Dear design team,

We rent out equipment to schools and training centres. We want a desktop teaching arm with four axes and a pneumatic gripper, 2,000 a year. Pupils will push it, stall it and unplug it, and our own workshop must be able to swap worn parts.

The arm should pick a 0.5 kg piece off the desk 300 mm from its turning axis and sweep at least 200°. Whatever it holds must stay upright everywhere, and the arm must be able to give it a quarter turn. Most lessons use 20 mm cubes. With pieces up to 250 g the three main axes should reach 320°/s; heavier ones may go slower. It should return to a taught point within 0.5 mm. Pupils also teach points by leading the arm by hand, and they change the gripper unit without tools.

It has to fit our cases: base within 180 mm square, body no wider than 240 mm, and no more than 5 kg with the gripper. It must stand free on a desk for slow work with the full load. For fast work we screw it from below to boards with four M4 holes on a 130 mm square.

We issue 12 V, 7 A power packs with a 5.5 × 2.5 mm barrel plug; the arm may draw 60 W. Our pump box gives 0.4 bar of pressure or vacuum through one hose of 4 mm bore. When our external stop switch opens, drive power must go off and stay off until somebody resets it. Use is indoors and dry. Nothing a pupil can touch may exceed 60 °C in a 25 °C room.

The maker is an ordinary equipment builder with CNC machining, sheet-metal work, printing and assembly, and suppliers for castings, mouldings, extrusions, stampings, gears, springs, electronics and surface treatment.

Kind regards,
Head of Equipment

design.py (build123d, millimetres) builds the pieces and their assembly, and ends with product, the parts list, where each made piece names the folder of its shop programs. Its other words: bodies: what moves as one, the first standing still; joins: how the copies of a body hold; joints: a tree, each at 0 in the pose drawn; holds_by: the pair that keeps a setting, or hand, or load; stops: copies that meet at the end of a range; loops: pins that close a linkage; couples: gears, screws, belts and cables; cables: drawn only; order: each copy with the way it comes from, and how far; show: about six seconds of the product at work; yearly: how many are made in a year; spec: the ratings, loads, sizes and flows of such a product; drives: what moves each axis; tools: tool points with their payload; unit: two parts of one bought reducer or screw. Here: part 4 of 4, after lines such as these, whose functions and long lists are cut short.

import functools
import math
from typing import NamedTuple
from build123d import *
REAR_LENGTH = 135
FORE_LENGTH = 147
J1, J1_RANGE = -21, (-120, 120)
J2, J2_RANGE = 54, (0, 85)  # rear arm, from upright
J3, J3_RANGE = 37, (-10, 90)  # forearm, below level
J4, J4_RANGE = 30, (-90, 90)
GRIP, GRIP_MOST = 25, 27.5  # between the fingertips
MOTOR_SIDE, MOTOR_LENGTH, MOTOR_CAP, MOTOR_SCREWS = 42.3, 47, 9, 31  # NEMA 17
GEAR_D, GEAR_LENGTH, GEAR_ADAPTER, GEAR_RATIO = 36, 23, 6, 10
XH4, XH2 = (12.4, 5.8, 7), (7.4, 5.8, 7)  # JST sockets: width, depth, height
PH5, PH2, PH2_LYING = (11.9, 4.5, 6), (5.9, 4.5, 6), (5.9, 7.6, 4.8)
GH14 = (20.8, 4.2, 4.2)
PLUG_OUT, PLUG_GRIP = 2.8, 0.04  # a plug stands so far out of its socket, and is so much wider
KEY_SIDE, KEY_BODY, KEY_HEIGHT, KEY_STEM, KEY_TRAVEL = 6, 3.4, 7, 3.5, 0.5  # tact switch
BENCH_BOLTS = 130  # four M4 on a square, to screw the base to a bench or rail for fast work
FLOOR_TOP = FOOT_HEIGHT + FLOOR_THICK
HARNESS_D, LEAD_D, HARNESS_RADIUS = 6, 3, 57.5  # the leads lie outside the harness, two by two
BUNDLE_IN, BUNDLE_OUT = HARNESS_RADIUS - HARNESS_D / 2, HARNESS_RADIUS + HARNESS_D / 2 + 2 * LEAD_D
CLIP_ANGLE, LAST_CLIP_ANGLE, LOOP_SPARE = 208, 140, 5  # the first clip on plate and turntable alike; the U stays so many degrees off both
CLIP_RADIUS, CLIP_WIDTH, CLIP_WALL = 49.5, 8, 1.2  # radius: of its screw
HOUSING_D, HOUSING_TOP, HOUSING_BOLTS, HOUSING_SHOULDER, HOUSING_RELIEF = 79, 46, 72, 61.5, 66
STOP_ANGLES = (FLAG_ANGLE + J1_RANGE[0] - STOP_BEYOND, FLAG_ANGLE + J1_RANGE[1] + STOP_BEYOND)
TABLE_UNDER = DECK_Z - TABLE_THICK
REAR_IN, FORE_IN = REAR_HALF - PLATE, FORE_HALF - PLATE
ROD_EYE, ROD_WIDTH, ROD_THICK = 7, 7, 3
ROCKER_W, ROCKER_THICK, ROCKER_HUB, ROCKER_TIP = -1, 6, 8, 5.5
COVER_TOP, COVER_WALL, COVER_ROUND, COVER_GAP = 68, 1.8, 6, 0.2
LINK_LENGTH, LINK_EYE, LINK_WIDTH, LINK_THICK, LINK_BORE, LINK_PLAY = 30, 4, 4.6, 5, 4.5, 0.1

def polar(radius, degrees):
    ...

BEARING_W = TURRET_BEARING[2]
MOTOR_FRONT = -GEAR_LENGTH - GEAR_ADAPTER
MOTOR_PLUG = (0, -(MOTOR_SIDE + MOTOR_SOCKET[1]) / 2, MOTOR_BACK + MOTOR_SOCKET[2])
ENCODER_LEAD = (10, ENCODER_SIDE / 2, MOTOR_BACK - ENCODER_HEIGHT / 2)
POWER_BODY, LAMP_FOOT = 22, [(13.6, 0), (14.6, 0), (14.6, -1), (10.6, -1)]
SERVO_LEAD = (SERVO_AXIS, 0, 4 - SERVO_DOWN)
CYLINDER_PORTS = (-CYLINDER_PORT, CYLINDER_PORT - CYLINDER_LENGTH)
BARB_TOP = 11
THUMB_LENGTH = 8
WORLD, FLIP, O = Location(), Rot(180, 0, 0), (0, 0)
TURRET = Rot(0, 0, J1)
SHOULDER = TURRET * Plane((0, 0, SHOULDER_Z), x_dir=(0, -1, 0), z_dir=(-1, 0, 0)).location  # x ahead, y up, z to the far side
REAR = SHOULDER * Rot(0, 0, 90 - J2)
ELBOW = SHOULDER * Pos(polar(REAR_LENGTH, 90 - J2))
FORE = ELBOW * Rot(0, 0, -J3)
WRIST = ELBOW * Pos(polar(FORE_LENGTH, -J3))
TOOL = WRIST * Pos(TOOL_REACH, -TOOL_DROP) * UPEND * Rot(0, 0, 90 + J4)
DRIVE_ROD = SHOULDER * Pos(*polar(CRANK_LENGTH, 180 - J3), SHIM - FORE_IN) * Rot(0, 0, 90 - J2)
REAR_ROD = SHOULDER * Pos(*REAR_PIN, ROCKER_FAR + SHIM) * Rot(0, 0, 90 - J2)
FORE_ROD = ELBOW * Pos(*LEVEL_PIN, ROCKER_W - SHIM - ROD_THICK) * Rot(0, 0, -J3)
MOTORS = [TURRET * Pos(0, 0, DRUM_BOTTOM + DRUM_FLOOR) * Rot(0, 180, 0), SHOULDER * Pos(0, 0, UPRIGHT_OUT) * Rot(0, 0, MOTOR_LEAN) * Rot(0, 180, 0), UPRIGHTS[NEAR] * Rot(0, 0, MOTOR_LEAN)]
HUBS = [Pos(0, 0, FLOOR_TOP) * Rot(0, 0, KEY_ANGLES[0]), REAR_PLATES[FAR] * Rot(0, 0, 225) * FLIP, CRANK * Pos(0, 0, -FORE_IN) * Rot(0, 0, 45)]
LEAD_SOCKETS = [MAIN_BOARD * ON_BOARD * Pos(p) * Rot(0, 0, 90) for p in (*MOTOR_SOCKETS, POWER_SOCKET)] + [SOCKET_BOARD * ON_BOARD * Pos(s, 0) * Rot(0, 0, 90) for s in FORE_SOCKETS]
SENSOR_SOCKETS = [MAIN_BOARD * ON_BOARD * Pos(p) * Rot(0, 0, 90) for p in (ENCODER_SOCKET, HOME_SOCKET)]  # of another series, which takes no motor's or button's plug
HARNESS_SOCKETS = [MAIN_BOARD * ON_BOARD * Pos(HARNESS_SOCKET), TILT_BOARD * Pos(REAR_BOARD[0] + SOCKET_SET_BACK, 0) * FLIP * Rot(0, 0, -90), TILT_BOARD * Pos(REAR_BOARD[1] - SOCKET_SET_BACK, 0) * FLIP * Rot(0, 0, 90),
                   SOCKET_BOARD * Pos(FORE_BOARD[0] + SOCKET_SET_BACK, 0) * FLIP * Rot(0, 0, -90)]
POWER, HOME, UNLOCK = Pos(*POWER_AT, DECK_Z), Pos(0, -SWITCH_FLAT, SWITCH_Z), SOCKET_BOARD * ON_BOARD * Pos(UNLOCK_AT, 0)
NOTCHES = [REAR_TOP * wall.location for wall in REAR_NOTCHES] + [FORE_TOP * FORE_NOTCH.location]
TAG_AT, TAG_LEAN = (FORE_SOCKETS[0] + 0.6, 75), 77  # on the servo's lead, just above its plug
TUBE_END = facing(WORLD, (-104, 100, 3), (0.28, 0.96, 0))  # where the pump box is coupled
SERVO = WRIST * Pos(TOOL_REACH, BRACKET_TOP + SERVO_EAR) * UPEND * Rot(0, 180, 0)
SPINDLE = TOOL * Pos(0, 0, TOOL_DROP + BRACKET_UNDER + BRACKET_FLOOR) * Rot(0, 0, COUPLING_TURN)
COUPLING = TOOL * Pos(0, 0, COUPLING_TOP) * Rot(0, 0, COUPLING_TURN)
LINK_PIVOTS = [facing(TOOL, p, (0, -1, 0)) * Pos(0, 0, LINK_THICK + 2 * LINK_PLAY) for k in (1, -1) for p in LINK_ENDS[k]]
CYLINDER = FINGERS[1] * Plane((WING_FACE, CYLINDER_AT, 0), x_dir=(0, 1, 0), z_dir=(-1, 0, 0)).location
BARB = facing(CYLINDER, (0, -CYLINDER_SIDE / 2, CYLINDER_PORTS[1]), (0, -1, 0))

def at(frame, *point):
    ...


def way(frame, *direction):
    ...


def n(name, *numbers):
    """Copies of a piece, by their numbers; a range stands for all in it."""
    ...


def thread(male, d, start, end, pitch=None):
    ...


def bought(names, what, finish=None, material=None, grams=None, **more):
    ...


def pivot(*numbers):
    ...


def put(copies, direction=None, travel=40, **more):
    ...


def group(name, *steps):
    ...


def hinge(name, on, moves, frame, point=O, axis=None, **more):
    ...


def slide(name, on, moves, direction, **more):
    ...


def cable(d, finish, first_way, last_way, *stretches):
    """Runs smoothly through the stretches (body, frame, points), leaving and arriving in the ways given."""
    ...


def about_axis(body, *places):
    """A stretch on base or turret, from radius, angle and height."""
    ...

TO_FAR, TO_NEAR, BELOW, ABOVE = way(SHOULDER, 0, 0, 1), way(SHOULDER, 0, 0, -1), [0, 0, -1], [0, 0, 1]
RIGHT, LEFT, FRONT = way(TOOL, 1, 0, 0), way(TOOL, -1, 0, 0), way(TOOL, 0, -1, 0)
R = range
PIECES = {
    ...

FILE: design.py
    **bought("Base screw", "TAPPING 2.9x9.5"), **bought("Shell screw", "TAPPING 2.9x13"), **bought("Cover screw", "TAPPING 2.2x13"),
    **bought("Axle screw, Disc screw", "wafer head socket screw M2 x 3, head 7, with locking patch", "stainless steel", "stainless steel", threads=[thread(True, 2, (0, 0, 0), (0, 0, -3))]),
    **bought("Thumb screw", "spade head thumb screw M4 x 8", "blackened steel", "steel", threads=[thread(True, 4, (0, 0, 0), (0, 0, -THUMB_LENGTH))]),
}

BODIES = {
    "base": ["Base shell-1", "Bottom plate-1", "Bearing housing-1", "Gearhead shaft-1"],
    "turret": ["Drum-1", "Spacer ring-1", "Clamp ring-1", "Turntable-1", "Flag pin-1", "Levelling post-1", "Turret shell right-1", "Turret shell left-1", "Rod pin-3", "Shim-3", "Pivot inner-9", *n("Turret bearing inner", 1, 2),
               *n("Cable clip", 2, 3), *n("Clip screw", 2, 3), *n("Clamp screw", R(1, 5)), *n("Table screw", R(1, 11)), *n("Dowel", R(2, 6)), "Diamond pin-2", *n("Upright", 1, 2), *n("Shell screw", R(1, 5)), *n("Well screw", 1, 2),
               "Encoder-1", *n("Stepper", 1, 2, 3), *n("Gearhead", 1, 2, 3), *n("Gearhead screw", R(1, 13)), *n("Motor plug", 1, 2, 3)],
    "rotor 1": ["Stepper rotor-1", "Encoder magnet-1"], "rotor 2": ["Stepper rotor-2"], "rotor 3": ["Stepper rotor-3"],
    "rear arm": ["Rear plate right-1", "Rear plate left-1", "Web-1", "Gearhead shaft-2", "Hub-2", "Shoulder bearing outer-1", "Elbow axle-1", "Middle spacer-1", "Long spacer-1", "Tilt board-1", "Rear cover-1",
                 *n("Hub screw", R(1, 5)), *n("Hub set screw", 3, 4), *n("Elbow disc", 1, 2), *n("Disc screw", R(1, 5)), *n("Rear bar", 1, 2), *n("Rear plate screw", R(1, 9)), *n("Pivot inner", R(1, 5)),
                 *n("Elbow spacer", 1, 2), *n("Axle screw", 1, 2), *n("Cover screw", 1, 2), *n("Cover grommet", 1, 2), *n("Harness socket", 2, 3), *n("Harness plug", 2, 3)],
    "crank": ["Crank-1", "Gearhead shaft-3", "Hub-3", "Shoulder bearing inner-1", "Shoulder spacer-1", "Shaft spacer-1", "Rod pin-1", "Shim-1", "Pivot inner-7", *n("Hub screw", R(5, 9)), *n("Hub set screw", 5, 6)],
    "drive rod": ["Rear rod-1", *n("Pivot outer", 7, 8)],
    "forearm": ["Fore plate right-1", "Fore plate left-1", "Rod pin-2", "Shim-2", "Tail nut-1", "Wrist axle-1", "Wrist sleeve-1", "Socket board-1", "Fore cover-1", "Unlock switch-1", "Lead plug-5", "Lead tag-1", "Harness socket-4",
                "Harness plug-4", "Cover grommet-3", *n("Fore spacer", 1, 2), *n("Spacer screw", R(1, 5)), *n("Fore bar", 1, 2), *n("Fore plate screw", R(1, 5)), *n("Pivot outer", 1, 2), *n("Pivot inner", 5, 6, 8),
                *n("Wrist spacer", 1, 2), *n("Wrist washer", 1, 2), *n("Axle screw", 3, 4), *n("Cover screw", 3, 4), *n("Lead socket", R(5, 9)), "Small socket-1", "Fan socket-1"],
    "rear levelling rod": ["Rear rod-2", *n("Pivot outer", 9, 10)],
    "rocker": ["Rocker-1", *n("Pivot outer", 3, 4), *n("Pivot inner", 10, 11), *n("Rod pin", 4, 5), *n("Shim", 4, 5)],
    "fore levelling rod": ["Fore rod-1", *n("Pivot outer", 11, 12)],
    "wrist": ["Wrist block-1", "Level axle-1", "Level bush-1", "Pivot inner-12", "Thumb screw-1", "Servo bracket-1", "Servo-1", "Spindle bearing outer-1", *n("Pivot outer", 5, 6),
              *n("Axle screw", 5, 6), *n("Servo screw", R(1, 5))],
    "tool": ["Spindle-1", "Servo output-1", "Horn-1", "Spindle bearing inner-1", "Coupling-1", "Stem-1", "Centre block-1", "Block screw-1", "Guide rod-1", *n("Horn screw", 1, 2), *n("Coupling screw", 1, 2)],
    "driven finger": ["Driven finger-1", "Guide bush-1", "Bush cap-1", "Jaw pad-1", "Pivot bush-1", "Link screw-1", "Cylinder-1", "Barb-1", *n("Cylinder screw", 1, 2)],
    "finger": ["Finger-1", "Guide bush-2", "Bush cap-2", "Jaw pad-2", "Pivot bush-3", "Link screw-3", "Piston-1", "Piston screw-1"],
    "slider": ["Slider-1", "Slider bush-1", *n("Pivot bush", 2, 4), *n("Link screw", 2, 4)],
    "right link": ["Finger link-1"], "left link": ["Finger link-2"],
    "unlock key": ["Unlock plunger-1", "Unlock button-1"],
}

PIVOT_SEATS = ["Fore plate right-1", "Fore plate left-1", *2 * ["Rocker-1"], *2 * ["Wrist block-1"], *2 * ["Rear rod-1"], *2 * ["Rear rod-2"], *2 * ["Fore rod-1"]]
JOINS = [
    ["Deck-1", "Base shell-1", "glue"], *[[copy, "Bottom plate-1", "glue"] for copy in n("Foot", R(1, 5)) + n("Gap pad", R(1, 6))],
    *[[f"Cover grommet-{k}", "Rear cover-1" if k < 3 else "Fore cover-1", "press"] for k in (1, 2, 3)],
    *[[f"Pivot outer-{k}", host, "press"] for k, host in enumerate(PIVOT_SEATS, 1)], *[[copy, "Bearing housing-1", "press"] for copy in n("Turret bearing outer", 1, 2) + n("Stop pin", 1, 2)],
    ["Shoulder bearing outer-1", "Rear plate right-1", "press"], ["Spindle bearing outer-1", "Servo bracket-1", "press"],
    *[[copy, "Bottom plate-1", "press"] for copy in ("Dowel-1", "Diamond pin-1")], *[[copy, "Turntable-1", "press"] for copy in n("Dowel", R(2, 6)) + ["Diamond pin-2", "Flag pin-1"]],
    *[[f"Lead socket-{k}", "Main board-1" if k < 5 else "Socket board-1", "solder"] for k in R(1, 9)], *[[copy, "Socket board-1", "solder"] for copy in ("Small socket-1", "Fan socket-1", "Unlock switch-1")],
    *[[f"Harness socket-{k}", board, "solder"] for k, board in enumerate(("Main board-1", "Tilt board-1", "Tilt board-1", "Socket board-1"), 1)],
    # The plugs are held by their housings' own latches and come out by hand
    *[[f"Lead plug-{k}", f"Lead socket-{k}", "press"] for k in R(1, 6)], *[[f"Harness plug-{k}", f"Harness socket-{k}", "press"] for k in R(1, 5)], *[[f"Motor plug-{k}", f"Stepper-{k}", "press"] for k in R(1, 4)],
    *[[f"Sensor plug-{k}", f"Sensor socket-{k}", "press"] for k in (1, 2)], *[[copy, "Main board-1", "solder"] for copy in n("Sensor socket", 1, 2)],
    ["Stop link-1", "Stop socket-1", "press"], ["Stop socket-1", "Main board-1", "solder"], ["Encoder-1", "Stepper-1", "glue"], ["Encoder magnet-1", "Stepper rotor-1", "glue"],
    ["Horn-1", "Servo output-1", "press"],  # pushed on a spline of 25 teeth, and shut in by the spindle
    ["Supply socket-1", "Main board-1", "solder"], ["Unlock button-1", "Unlock plunger-1", "press"], ["Stem-1", "Centre block-1", "press"], ["Guide rod-1", "Centre block-1", "clamp"],
    *[[f"{part}-{k}", finger, "glue"] for k, finger in enumerate(("Driven finger-1", "Finger-1"), 1) for part in ("Guide bush", "Jaw pad")], *[[f"Bush cap-{k}", f"Guide bush-{k}", "glue"] for k in (1, 2)],
    ["Slider bush-1", "Slider-1", "press"], ["Level bush-1", "Wrist block-1", "press"],
]


def geared(k):
    return [f"{part}-{k}" for part in ("Gearhead", "Gearhead shaft", "Stepper", "Stepper rotor")]


def side_steps(name, k, motor, inward, outward, *more):
    """An upright with its motor."""
    return group(name, put(f"Upright-{k}"), put(geared(motor), outward, 60), put(n("Gearhead screw", R(4 * motor - 3, 4 * motor + 1)), inward, 20), put(f"Motor plug-{motor}", inward, 8), *more)


def set_screws(k, travel=12, **more):
    return [put(f"Hub set screw-{2 * k - 1 + j}", way(HUBS[k - 1], *polar(1, 90 * j), 0), travel, **more) for j in (0, 1)]


REAR_OUT, FORE_OUT = way(REAR, 0, 1, 0), way(FORE, 0, 1, 0)
SHELL_UP = {copy: [0, 0, 45] for copy in ("Base shell-1", "Deck-1", "Power button-1", "Status lamp-1", "Button nut-1")}  # slid up over the turret, it lays the base open all round
# Set screws, rod pins and the screws of hubs, gearheads and finger links go in with threadlocker. The J1 hub's screws stay slack until the housing's are tight,
# so that it centres itself on its shaft; its set screws follow, when the bearings have fixed the turret's height.
# Each diamond pin is pressed in with its lands square to the line to its dowel.
# The ready-made leads are passed through the turntable's slot and laid in as their clips and plugs go in, and the split grommets are closed round them;
# the plate's clip is screwed down while the plate lies beside the turret, on the loop's slack. The order names only plugs, clips and grommets
ORDER = [
    *[group(name, put(copy), put(pivot(k), TO_FAR, 10), put(pivot(k + 1), TO_FAR, 10)) for name, copy, k in (("drive rod", "Rear rod-1", 7), ("rear rod", "Rear rod-2", 9), ("fore rod", "Fore rod-1", 11))],
    group("crank", put("Crank-1"), put("Hub-3", TO_FAR), put(n("Hub screw", R(5, 9)), TO_NEAR), put("Shim-1", TO_FAR), put("@drive rod", TO_FAR), put("Rod pin-1", TO_FAR)),
    group("right fore plate", put("Fore plate right-1"), put(pivot(1), TO_NEAR), put(n("Fore spacer", 1, 2) + n("Fore bar", 1, 2) + ["Wrist axle-1", "Shim-2"], TO_FAR),
          put("Wrist washer-1", TO_NEAR), put(n("Spacer screw", 1, 2) + n("Fore plate screw", 1, 2) + ["Axle screw-3"], TO_NEAR), put("@crank", TO_FAR), put("Rod pin-2", TO_FAR), put("Tail nut-1", TO_NEAR)),
    group("left fore plate", put("Fore plate left-1"), put(pivot(2), TO_FAR)),
    group("wrist", put("Wrist block-1"), put(pivot(5) + ["Level bush-1"], TO_NEAR), put("Wrist sleeve-1", TO_FAR), put(pivot(6), TO_FAR), put("@fore rod", ABOVE),
          put("Level axle-1", TO_FAR), put("Axle screw-5", TO_NEAR), put("Axle screw-6", TO_FAR)),
    group("levelling linkage", put("Rocker-1"), put(pivot(3), TO_NEAR), put(pivot(4), TO_FAR), put("Shim-5", TO_NEAR), put("@wrist", TO_NEAR), put("Rod pin-5", TO_NEAR),
          put("Shim-4", TO_FAR), put("@rear rod", TO_FAR), put("Rod pin-4", TO_FAR), put("Shim-3", TO_NEAR), put("Levelling post-1", TO_NEAR), put("Rod pin-3", TO_FAR)),
    group("left rear plate", put("Rear plate left-1"), put("Hub-2", TO_NEAR), put(n("Hub screw", R(1, 5)) + ["Elbow disc-2"], TO_FAR), put(n("Disc screw", 3, 4), TO_FAR)),
    group("tilt board", put("Tilt board-1"), put(n("Harness socket", 2, 3), way(REAR, 0, -1, 0)), put("Harness plug-2", way(REAR, -1, 0, 0)), put("Harness plug-3", way(REAR, 1, 0, 0))),
    group("socket board", put("Socket board-1"), put(n("Lead socket", R(5, 9)) + ["Small socket-1", "Fan socket-1"], FORE_OUT), put(["Unlock switch-1", "Unlock plunger-1"], FORE_OUT), put("Harness socket-4", way(FORE, 0, -1, 0)), put("Harness plug-4", way(FORE, -1, 0, 0))),
    group("rear cover", put("Rear cover-1"), *[put(f"Cover grommet-{k}", way(NOTCHES[k - 1], 0, -1, 0), 15) for k in (1, 2)]),
    group("fore cover", put("Fore cover-1"), put("Cover grommet-3", way(NOTCHES[2], 0, -1, 0), 15)),
    group("arm", put("Rear plate right-1"), put(["Shoulder bearing outer-1", "Shoulder bearing inner-1"], TO_NEAR), put("Elbow disc-1", TO_NEAR), put(["Web-1", "Elbow axle-1", "Shoulder spacer-1"] + n("Rear bar", 1, 2), TO_FAR, 60),
          put(n("Disc screw", 1, 2) + n("Rear plate screw", R(1, 5)) + ["Axle screw-1"], TO_NEAR), put("Elbow spacer-1", TO_FAR, 60), put("@right fore plate", TO_FAR, 60), put(["Long spacer-1", "Wrist spacer-1"], TO_FAR, 60),
          put("@levelling linkage", TO_FAR, 60), put(["Middle spacer-1", "Wrist spacer-2"], TO_FAR), put("@left fore plate", TO_FAR), put("Wrist washer-2", TO_FAR),
          put(n("Spacer screw", 3, 4) + n("Fore plate screw", 3, 4) + ["Axle screw-4", "Elbow spacer-2"], TO_FAR),
          put("@left rear plate", TO_FAR), put(n("Rear plate screw", R(5, 9)) + ["Axle screw-2"], TO_FAR), put("@tilt board", REAR_OUT), put("@rear cover", REAR_OUT), put(n("Cover screw", 1, 2), way(REAR, 0, -1, 0), 70),
          put("@socket board", FORE_OUT), put("Unlock button-1", FORE_OUT), put("@fore cover", FORE_OUT), put(n("Cover screw", 3, 4), way(FORE, 0, -1, 0), 70)),
    side_steps("right", 1, 3, TO_FAR, TO_NEAR, put("Shaft spacer-1", TO_FAR)), side_steps("left", 2, 2, TO_NEAR, TO_FAR),
    group("turntable", put("Turntable-1"), put(n("Dowel", 3, 4, 5), ABOVE), put(["Dowel-2", "Diamond pin-2", "Flag pin-1"], BELOW)),
    group("drum", put("Drum-1"), put(geared(1), ABOVE, 60), put(n("Gearhead screw", R(1, 5)), BELOW), put("Motor plug-1", BELOW, 8), put(["Encoder-1", "Encoder magnet-1"], ABOVE)),
    group("turret", put("@arm"), put("@right", TO_NEAR, 60), put("@left", TO_FAR, 60), *set_screws(2), *set_screws(3), put("@turntable", BELOW), put(n("Table screw", R(1, 7)), BELOW),
          put("@drum", BELOW, 80), put(n("Table screw", R(7, 11)), BELOW, 60), put(n("Cable clip", 2, 3), BELOW), put(n("Clip screw", 2, 3), BELOW)),
    group("housing", put("Bearing housing-1"), *[put(f"Stop pin-{k}", [*polar(1, a), 0]) for k, a in enumerate(STOP_ANGLES, 1)], put("Home switch-1", [0, -1, 0]), put(n("Switch screw", 1, 2), [0, -1, 0])),
    group("base shell", put("Base shell-1"), put("Deck-1", ABOVE), put(["Power button-1", "Status lamp-1"], ABOVE), put("Button nut-1", BELOW, 60)),
    group("main board", put("Main board-1"), put(n("Lead socket", R(1, 5)) + n("Sensor socket", 1, 2) + ["Harness socket-1", "Supply socket-1", "Stop socket-1"], ABOVE)),
    group("floor", put("Bottom plate-1"), put(["Dowel-1", "Diamond pin-1"] + n("Standoff", R(1, 7)) + n("Gap pad", R(1, 6)) + ["Hub-1", "Cable guide-1"], ABOVE), put(n("Base hub screw", R(1, 5)) + n("Foot", R(1, 5)), BELOW),
          put("@main board", ABOVE), put(n("Board screw", R(1, 7)) + n("Guide screw", 1, 2, 3), ABOVE), put("Connector panel-1", [0, 1, 0]), put("Cable clip-1", ABOVE), put("Clip screw-1", ABOVE)),
    group("spindle", put("Spindle-1"), put("Horn-1", ABOVE), put(n("Horn screw", 1, 2), ABOVE)),
    group("slider", put("Slider-1"), put("Slider bush-1", ABOVE)),
    group("finger", put("Finger-1"), put("Guide bush-2", LEFT), put("Bush cap-2", LEFT), put("Jaw pad-2", RIGHT)),
    group("driven finger", put("Driven finger-1"), put("Guide bush-1", RIGHT), put("Bush cap-1", RIGHT), put("Jaw pad-1", LEFT),
          put(["Cylinder-1", "Piston-1"], RIGHT), put(n("Cylinder screw", 1, 2), LEFT), put("Barb-1", ABOVE)),
    group("gripper", put("Centre block-1"), put("Stem-1", ABOVE), put("Guide rod-1", RIGHT, 60), put("Block screw-1", FRONT), put("@slider", ABOVE), put("@driven finger", RIGHT), put("@finger", LEFT),
          put("Piston screw-1", LEFT), put(n("Finger link", 1, 2), FRONT), put(n("Pivot bush", R(1, 5)), FRONT), put(n("Link screw", R(1, 5)), FRONT)),
    group("tool", put("Servo bracket-1"), put(["Spindle bearing outer-1", "Spindle bearing inner-1"], ABOVE), put("@spindle", ABOVE, 50), put(["Servo-1", "Servo output-1"], ABOVE), put(n("Servo screw", R(1, 5)), ABOVE),
          put("Coupling-1", BELOW), put("Coupling screw-1", way(COUPLING, 0, -1, 0)), put("@gripper", BELOW), put("Coupling screw-2", way(COUPLING, 0, -1, 0))),
    put("@turret"), put(["Turret bearing outer-2", "Turret bearing inner-2"], BELOW, 50), put("Spacer ring-1", BELOW), put("@housing", BELOW, 50),
    put(["Turret bearing outer-1", "Turret bearing inner-1"], BELOW), put("Clamp ring-1", BELOW), put(n("Clamp screw", R(1, 5)), BELOW), put("@base shell", BELOW, 70), put("@floor", BELOW, 50),
    put(n("Housing screw", R(1, 5)), BELOW, 20), *set_screws(1, 80, aside=SHELL_UP), put("Harness plug-1", [0, -1, 0], 8, aside=SHELL_UP), put(n("Lead plug", R(1, 5)) + n("Sensor plug", 1, 2), ABOVE, 12, aside=SHELL_UP),
    put(n("Base screw", R(1, 5)), BELOW, 20), put("Stop link-1", [0, 1, 0], 15),
    put("Turret shell right-1", TO_NEAR, 110), *[put(n("Shell screw", k, k + 1), path=[[42 * v for v in TO_FAR], [60 * v for v in way(TURRET, 0, side, 0)]]) for k, side in ((1, -1), (3, 1))],
    put("Turret shell left-1", TO_FAR, 110), put(n("Well screw", 1, 2), TO_FAR, 25),
    put("@tool", way(WRIST, 1, 0, 0), 30), put("Thumb screw-1", BELOW, 12), put(["Lead plug-5", "Lead tag-1"], FORE_OUT, 15), put("Tube connector-1", ABOVE),
]


HARNESS_END, LEAD_END, SENSOR_END, MOTOR_END = (0, -PLUG_OUT, GH14[2] / 2), (0, 0, XH4[2] + PLUG_OUT), (0, 0, PH5[2] + PLUG_OUT), (*MOTOR_PLUG[:2], MOTOR_PLUG[2] + 5)
SLEEVE, WIRE_D, TUBE_D, TUBE_GRIP = "black rubber", 1.3, 6, 7
LOOP_RADIUS, LOOP_Z = (TABLE_UNDER - FLOOR_TOP - HARNESS_D) / 2, (TABLE_UNDER + FLOOR_TOP) / 2
LOOP_AT = CLIP_ANGLE + LOOP_SPARE + (J1 - J1_RANGE[0]) / 2
OUTER, INNER, UNDER, OVER = 0.5, 1.5, -0.5, 0.5  # a lead's place in the bundle as it lies on the plate, in diameters


def rolling_loop(radius, bend):
    """Stretches through the turntable's clips, round the U of that bend radius, and back through the plate's clip."""
    run = lambda start, end, count, z: [(radius, start + (end - start) * k / count, z) for k in range(count + 1)]
    over, under, edge = LOOP_Z + bend, LOOP_Z - bend, math.degrees(CLIP_WIDTH / 2 / radius)
    turn = [(radius, LOOP_AT + math.degrees(ahead / radius), LOOP_Z + up) for ahead, up in (polar(bend, a) for a in range(70, -71, -20))]
    return (about_axis("turret", *run(LAST_CLIP_ANGLE - edge, CLIP_ANGLE + edge, 8, over)),
            about_axis("base", *run(CLIP_ANGLE + edge + J1, LOOP_AT, 7, over)[1:], *turn, *run(LOOP_AT, CLIP_ANGLE - edge, 7, under)))


def through_cover(body, k):
    return body, NOTCHES[k], (0, 0, -COVER_WALL / 2)


def lead(start, end, first_way, turret_path, column, layer, base_path):
    """Down through the turntable's slot, round the loop in its place of the four, and up over its socket."""
    radius, bend = BUNDLE_OUT - LEAD_D * column, LOOP_RADIUS - LEAD_D * layer
    return cable(LEAD_D, SLEEVE, first_way, BELOW, ("turret", *start), ("turret", TURRET, *turret_path), *rolling_loop(radius, bend), ("base", WORLD, *base_path), ("base", *end))


def motor_lead(k, *path):
    return lead((MOTORS[k], MOTOR_END), (LEAD_SOCKETS[k], LEAD_END), way(MOTORS[k], 0, 0, 1), *path)


def side_path(side):
    """From under a shoulder motor, through the notch of its window and down between upright and shell."""
    return [(side * x, y, z) for x, y, z in ((52, -4.2, 114.2), (42, -4, 114), (35, -4, 110), (31, -2, 102), (32, 2, 88), (34, 14, 77))]


def servo_wire(aside):
    return cable(WIRE_D, SLEEVE, way(SERVO, 1, 0, 0), way(LEAD_SOCKETS[4], 0, 0, -1), ("wrist", SERVO * Pos(0, -aside, 0), SERVO_LEAD),
                 ("wrist", WRIST * Pos(0, 0, aside), (47, 38), (43.5, 43), (46, 59), (52, 74), (61, 82.5), (63, 89), (57, 94.5), (41, 95), (34, 99)),
                 ("forearm", FORE * Pos(0, 0, aside), (106, 100), (95, 91), (82, 85), (71.5, 82), TAG_AT), ("forearm", LEAD_SOCKETS[4] * Pos(-aside, 0, 0), LEAD_END))


# Rails, all from the 12 V 7 A power pack at the supply socket, behind a transistor that blocks a reversed supply, with an electrolytic against ringing and a TVS against the motors' back-EMF:
#   +3V3, 0.1 A: regulator, always on; controller, stop latch, encoder, home switch, and through the harness the tilt sensors and the forearm's port expander
#   VMOT, 12 V 5 A: through the stop transistor, which turns on softly; it feeds every drive and every tool, each branch behind a fuse that the pack can blow:
#     five DRV8434 drivers, 2 A fuse each; 1.1 A rms a phase for the rated torque, switched by the controller to 1.5 A for the peak torque; 1.9 W a chip at most, which a gap pad leads into the steel bottom plate
#     PORT12, 1.5 A: the switched ports for pump and valve.  ARM12, 2 A: through the harness to the laser, heater and fan sockets
#     +6V, 1.5 A: step-down converter; through the harness to the servo and sensor sockets, and to the rear signal ports
# Stepper-1 to -3 (1.5 A): drivers U1 to U3, leads of 4 x AWG 24 from XH plugs of 3 A to PH plugs of 2 A. U4 and U5 feed the rear stepper ports.
# Encoder (J1, 40960 counts a turn of the turret): inputs ENC_A and ENC_B, own lead. Tilt sensors (J2, J3): I2C, harness. Unlock key: port expander, I2C, harness.
# Servo (1.2 A stalled): PWM1, harness, socket board, three wires. Home switch (a light gate, never touched): input HOME, own lead.
# Encoder and home switch end in PH plugs of 5 poles with one order of pins. A TVS array guards the USB port's data lines.
# Power button and lamp: the latch's clock and input POWER_KEY, a transistor and a fuse of 0.25 A, own lead with slack for the lifted shell. Gripper: air tube from the pump box.
# The power pack, and the pump box with its valve and their two leads to the switched ports, are units of their own and are left out
# The harnesses have 14 fine-stranded wires of AWG 26, 1 across and loose in a soft sleeve, on pins of 1 A: ARM12 and +6V two each, ground four (3.5 A at most), +3V3, two PWM, ADC, SDA and SCL.
CABLES = [
    cable(HARNESS_D, SLEEVE, way(HARNESS_SOCKETS[1], 0, -1, 0), [0, 1, 0], ("rear arm", HARNESS_SOCKETS[1], HARNESS_END), through_cover("rear arm", 0), ("rear arm", TURRET, (2, 53, 173), (5, 74, 161)),
          ("turret", TURRET, (7, 78, 146), (7, 71.5, 132), (4, 60.5, 124), (-2.5, 53, 114), (-9, 53.5, 95), (-10.5, 54.5, 72), (-14.5, 53, 59.5), (-22.5, 50.5, 52.5), (-32, 46, 50)),
          *rolling_loop(HARNESS_RADIUS, LOOP_RADIUS), ("base", WORLD, (-54.7, -18.1, 11.4), (-56.5, -12.7, 13.8), (-57.1, -8.6, 15.5)), ("base", HARNESS_SOCKETS[0], HARNESS_END)),
    cable(HARNESS_D, SLEEVE, way(HARNESS_SOCKETS[2], 0, -1, 0), way(HARNESS_SOCKETS[3], 0, 1, 0), ("rear arm", HARNESS_SOCKETS[2], HARNESS_END), through_cover("rear arm", 1),
          ("rear arm", TURRET, (0, -76, 275), (0, -76.5, 296), (0, -85, 319)), ("forearm", TURRET, (0, -109, 330.5), (0, -130.5, 322), (0, -137.5, 303), (0, -136, 282)),
          through_cover("forearm", 2), ("forearm", HARNESS_SOCKETS[3], HARNESS_END)),
    motor_lead(0, [(0.5, -25, 86), (3.5, -33, 75), (17, -45.5, 68.5), (32, -44, 67), (41, -30.5, 66), (40, 0, 64), (39, 28, 63), (30.5, 48, 66.5), (14.5, 56, 74), (-3.5, 60.5, 77), (-15.5, 61, 70.5), (-22, 56.5, 62), (-33.5, 51, 51.5)],
               INNER, UNDER, [(-61, -15, 13.5), (-60, -10.5, 21.5), (-58, -4, 33), (-58.5, 9, 34.5)]),
    motor_lead(1, side_path(-1) + [(-34.5, 28, 77), (-30.5, 41, 81), (-22.5, 51, 80.5), (-16, 57, 70), (-18, 57, 59.5), (-25.5, 54.5, 51.5), (-35.5, 49.5, 48)],
               INNER, OVER, [(-59, -20.5, 13.5), (-62, -11.5, 24), (-61.5, -1, 36), (-60.5, 13, 41.5), (-59.5, 26.5, 34.5)]),
    motor_lead(2, side_path(1) + [(35.5, 28, 71.5), (29, 48, 73), (15, 59, 77.5), (-1, 62.5, 74.5), (-11.5, 62.5, 66), (-18, 60.5, 58), (-26, 57.5, 51), (-37, 52.5, 47.5)],
               OUTER, OVER, [(-62.5, -19.5, 13.5), (-65, -9.5, 22.5), (-65, 1, 33.5), (-63.5, 16, 41.5), (-61, 32.5, 41), (-60, 42, 32.5)]),
    lead((MOTORS[0], ENCODER_LEAD), (SENSOR_SOCKETS[0], SENSOR_END), way(MOTORS[0], 0, 1, 0), [(-10.5, 29, 110.5), (-13, 42, 104.5), (-17, 55.5, 88), (-22, 59.5, 68.5), (-28, 57, 56), (-36.5, 52.5, 51)],
         OUTER, UNDER, [(-63.5, -18, 11), (-66.5, -7.5, 20), (-68, 0.5, 32), (-68, 14.5, 38), (-68.5, 24, 33)]),
    cable(2, SLEEVE, [1, 0, 0], BELOW, ("base", HOME, (3.5, -9, 0)), ("base", WORLD, (18, -43, 33), (34, -30, 32), (44, -13, 32), (46.5, 0, 33), (47, 7, 30.5)), ("base", SENSOR_SOCKETS[1], SENSOR_END)),
    cable(2, SLEEVE, BELOW, BELOW, ("base", POWER, (0, 0, -POWER_BODY)), ("base", WORLD, (59.5, 60.5, 28.5), (48, 54, 27), (28, 55, 30.5), (21, 46, 31), (27, 37, 32), (44.5, 33, 33.5), (54.5, 23.5, 34.5), (56, 12, 31)), ("base", LEAD_SOCKETS[3], LEAD_END)),
    *[servo_wire(k * WIRE_D) for k in (-1, 0, 1)],
    cable(TUBE_D, "#e6e6e6 plastic", ABOVE, way(TUBE_END, 0, 0, 1), ("driven finger", BARB, (0, 0, BARB_TOP - TUBE_GRIP)), ("driven finger", TURRET, (42, -237, 108)),
          ("forearm", TURRET, (37, -219, 137), (31, -197, 164), (25, -177, 195), (23, -143, 250), (13, -119, 271)),
          ("rear arm", TURRET, (-2, -89, 279), (-15, -51, 279), (-24, -9, 267), (-33, 34, 240)),
          ("base", TURRET, (-43, 60, 205), (-66, 62, 145), (-98, 28, 90), (-112, 10, 60), (-122, 8, 33)), ("base", WORLD, (-113, 62, 12)), ("base", TUBE_END, (0, 0, TUBE_GRIP - 10))),
]
TRAVEL = {name: [limit - pose for limit in limits] for name, pose, limits in (("J1", J1, J1_RANGE), ("J2", J2, J2_RANGE), ("J3", J3, J3_RANGE), ("J4", J4, J4_RANGE))}
GRIP_TRAVEL = [-GRIP, GRIP_MOST - GRIP]
STEPPER_DRIVE = {"rated": 3, "peak": 4, "speed": 320, "brake": False}  # 0.45 N m x 10 x 0.9

product = {
    "name": "Four-axis desktop teaching arm with pneumatic gripper",
    "yearly": 2000,
    "pieces": PIECES,
    "bodies": BODIES,
    "joins": JOINS,

    "joints": [
        hinge("J1", "base", "turret", WORLD, (0, 0, HOUSING_TOP - BEARING_W), ABOVE, range=TRAVEL["J1"]),
        # The controller also keeps the angle between rear arm and forearm within 15 to 150 degrees, and the tool off the base; the two ranges are given apart
        hinge("J2", "turret", "rear arm", SHOULDER, range=TRAVEL["J2"]),
        hinge("J3", "turret", "crank", SHOULDER, (0, 0, -REAR_IN), range=TRAVEL["J3"]),
        *[hinge(f"J{k} rotor", "turret", f"rotor {k}", place, (0, 0, MOTOR_FRONT - MOTOR_LENGTH / 2), ABOVE if k == 1 else TO_NEAR) for k, place in enumerate(MOTORS, 1)],
        hinge("elbow", "rear arm", "forearm", ELBOW),
        hinge("crank pin", "crank", "drive rod", DRIVE_ROD, (0, 0, ROD_THICK / 2)),
        hinge("post pin", "turret", "rear levelling rod", REAR_ROD, (0, 0, ROD_THICK / 2)),
        hinge("rocker", "rear arm", "rocker", ELBOW, (0, 0, ROCKER_W + ROCKER_THICK / 2)),
        hinge("rocker pin", "rocker", "fore levelling rod", FORE_ROD, (0, 0, ROD_THICK / 2)),
        hinge("wrist", "forearm", "wrist", WRIST),
        hinge("J4", "wrist", "tool", SPINDLE, axis=ABOVE, range=TRAVEL["J4"]),
        slide("finger", "tool", "finger", LEFT),
        slide("grip", "finger", "driven finger", RIGHT, range=GRIP_TRAVEL),  # the cylinder acts between the fingers; links and slider keep them centred
        slide("slider", "tool", "slider", ABOVE),
        hinge("right link", "driven finger", "right link", LINK_PIVOTS[0], (0, 0, -LINK_THICK / 2), FRONT),
        hinge("left link", "finger", "left link", LINK_PIVOTS[2], (0, 0, -LINK_THICK / 2), FRONT),
        # The switch's own spring brings the key back
        {"name": "unlock", "type": "slide", "on": "forearm", "moves": "unlock key", "at": at(UNLOCK, 0, 0, KEY_BODY), "axis": FORE_OUT, "range": [-KEY_TRAVEL, 0], "holds_by": "hand"},
    ],
    "loops": [
        {"between": ["drive rod", "forearm"], "at": at(DRIVE_ROD, REAR_LENGTH, 0, ROD_THICK / 2), "axis": TO_NEAR},
        {"between": ["rear levelling rod", "rocker"], "at": at(REAR_ROD, REAR_LENGTH, 0, ROD_THICK / 2), "axis": TO_NEAR},
        {"between": ["fore levelling rod", "wrist"], "at": at(FORE_ROD, FORE_LENGTH, 0, ROD_THICK / 2), "axis": TO_NEAR},
        {"between": ["right link", "slider"], "at": at(LINK_PIVOTS[1], 0, 0, -LINK_THICK / 2), "axis": FRONT},
        {"between": ["left link", "slider"], "at": at(LINK_PIVOTS[3], 0, 0, -LINK_THICK / 2), "axis": FRONT},
    ],
    "couples": [{"follows": f"J{k} rotor", "drive": f"J{k}", "ratio": -GEAR_RATIO if k == 1 else GEAR_RATIO, "between": [f"Stepper rotor-{k}", f"Gearhead shaft-{k}"], "unit": True} for k in (1, 2, 3)],
    "stops": [{"joint": "grip", "at": GRIP_TRAVEL[0], "between": ["Jaw pad-1", "Jaw pad-2"]}, {"joint": "grip", "at": GRIP_TRAVEL[1], "between": ["Slider-1", "Centre block-1"]}],
    "drives": [
        *[{"joint": f"J{k}", "by": [f"Stepper-{k}", f"Stepper rotor-{k}"], **STEPPER_DRIVE} for k in (1, 2, 3)],
        {"joint": "J4", "by": ["Servo-1", "Servo output-1"], "rated": 0.35, "peak": 1, "speed": 480, "brake": False},
        {"joint": "grip", "by": ["Piston-1", "Cylinder-1"], "rated": 8, "peak": 8, "speed": 100, "brake": False},  # 40 kPa on the 16 mm piston
    ],
    # On their ball bushes the fingers press with 7.5 N, and the rubber jaws hold 12 N
    "tools": [{"on": "Centre block-1", "at": at(TOOL, 0, 0, -36), "payload_kg": 0.5}],
    "cables": CABLES,
    "order": ORDER,
    "show": [
        {"move": {"J2": 4, "J3": 6, "grip": 2.4}, "seconds": 0.8},
        {"move": {"grip": -16}, "seconds": 0.4},
        {"move": {"J2": -40, "J3": -25}, "seconds": 1.1},
        {"move": {"J1": 85, "J4": -100}, "seconds": 1.4},
        {"move": {"J2": -8, "J3": 18}, "seconds": 1},
        {"move": {"grip": 2.4}, "seconds": 0.4},
        {"move": {"J2": -25, "J3": -10}, "seconds": 0.6},
        {"move": {"J1": 0, "J2": 0, "J3": 0, "J4": 0, "grip": 0}, "seconds": 1.3},
    ],
    "spec": {
        "grams": 4310,
        "mates": [["Bottom plate-1", f"holes {BENCH_BOLTS}"]],
        "volts": 12, "watts": 60, "ip": 20,
        # One tube: the pump box draws 0.4 bar to close the fingers and blows to open them; the front port breathes
        "flows": [{"of": "air", "bar": 0.4, "in": at(BARB, 0, 0, BARB_TOP - 1), "out": at(CYLINDER, 0, 0, CYLINDER_PORTS[1]), "bore": 1.5}],
    },
}
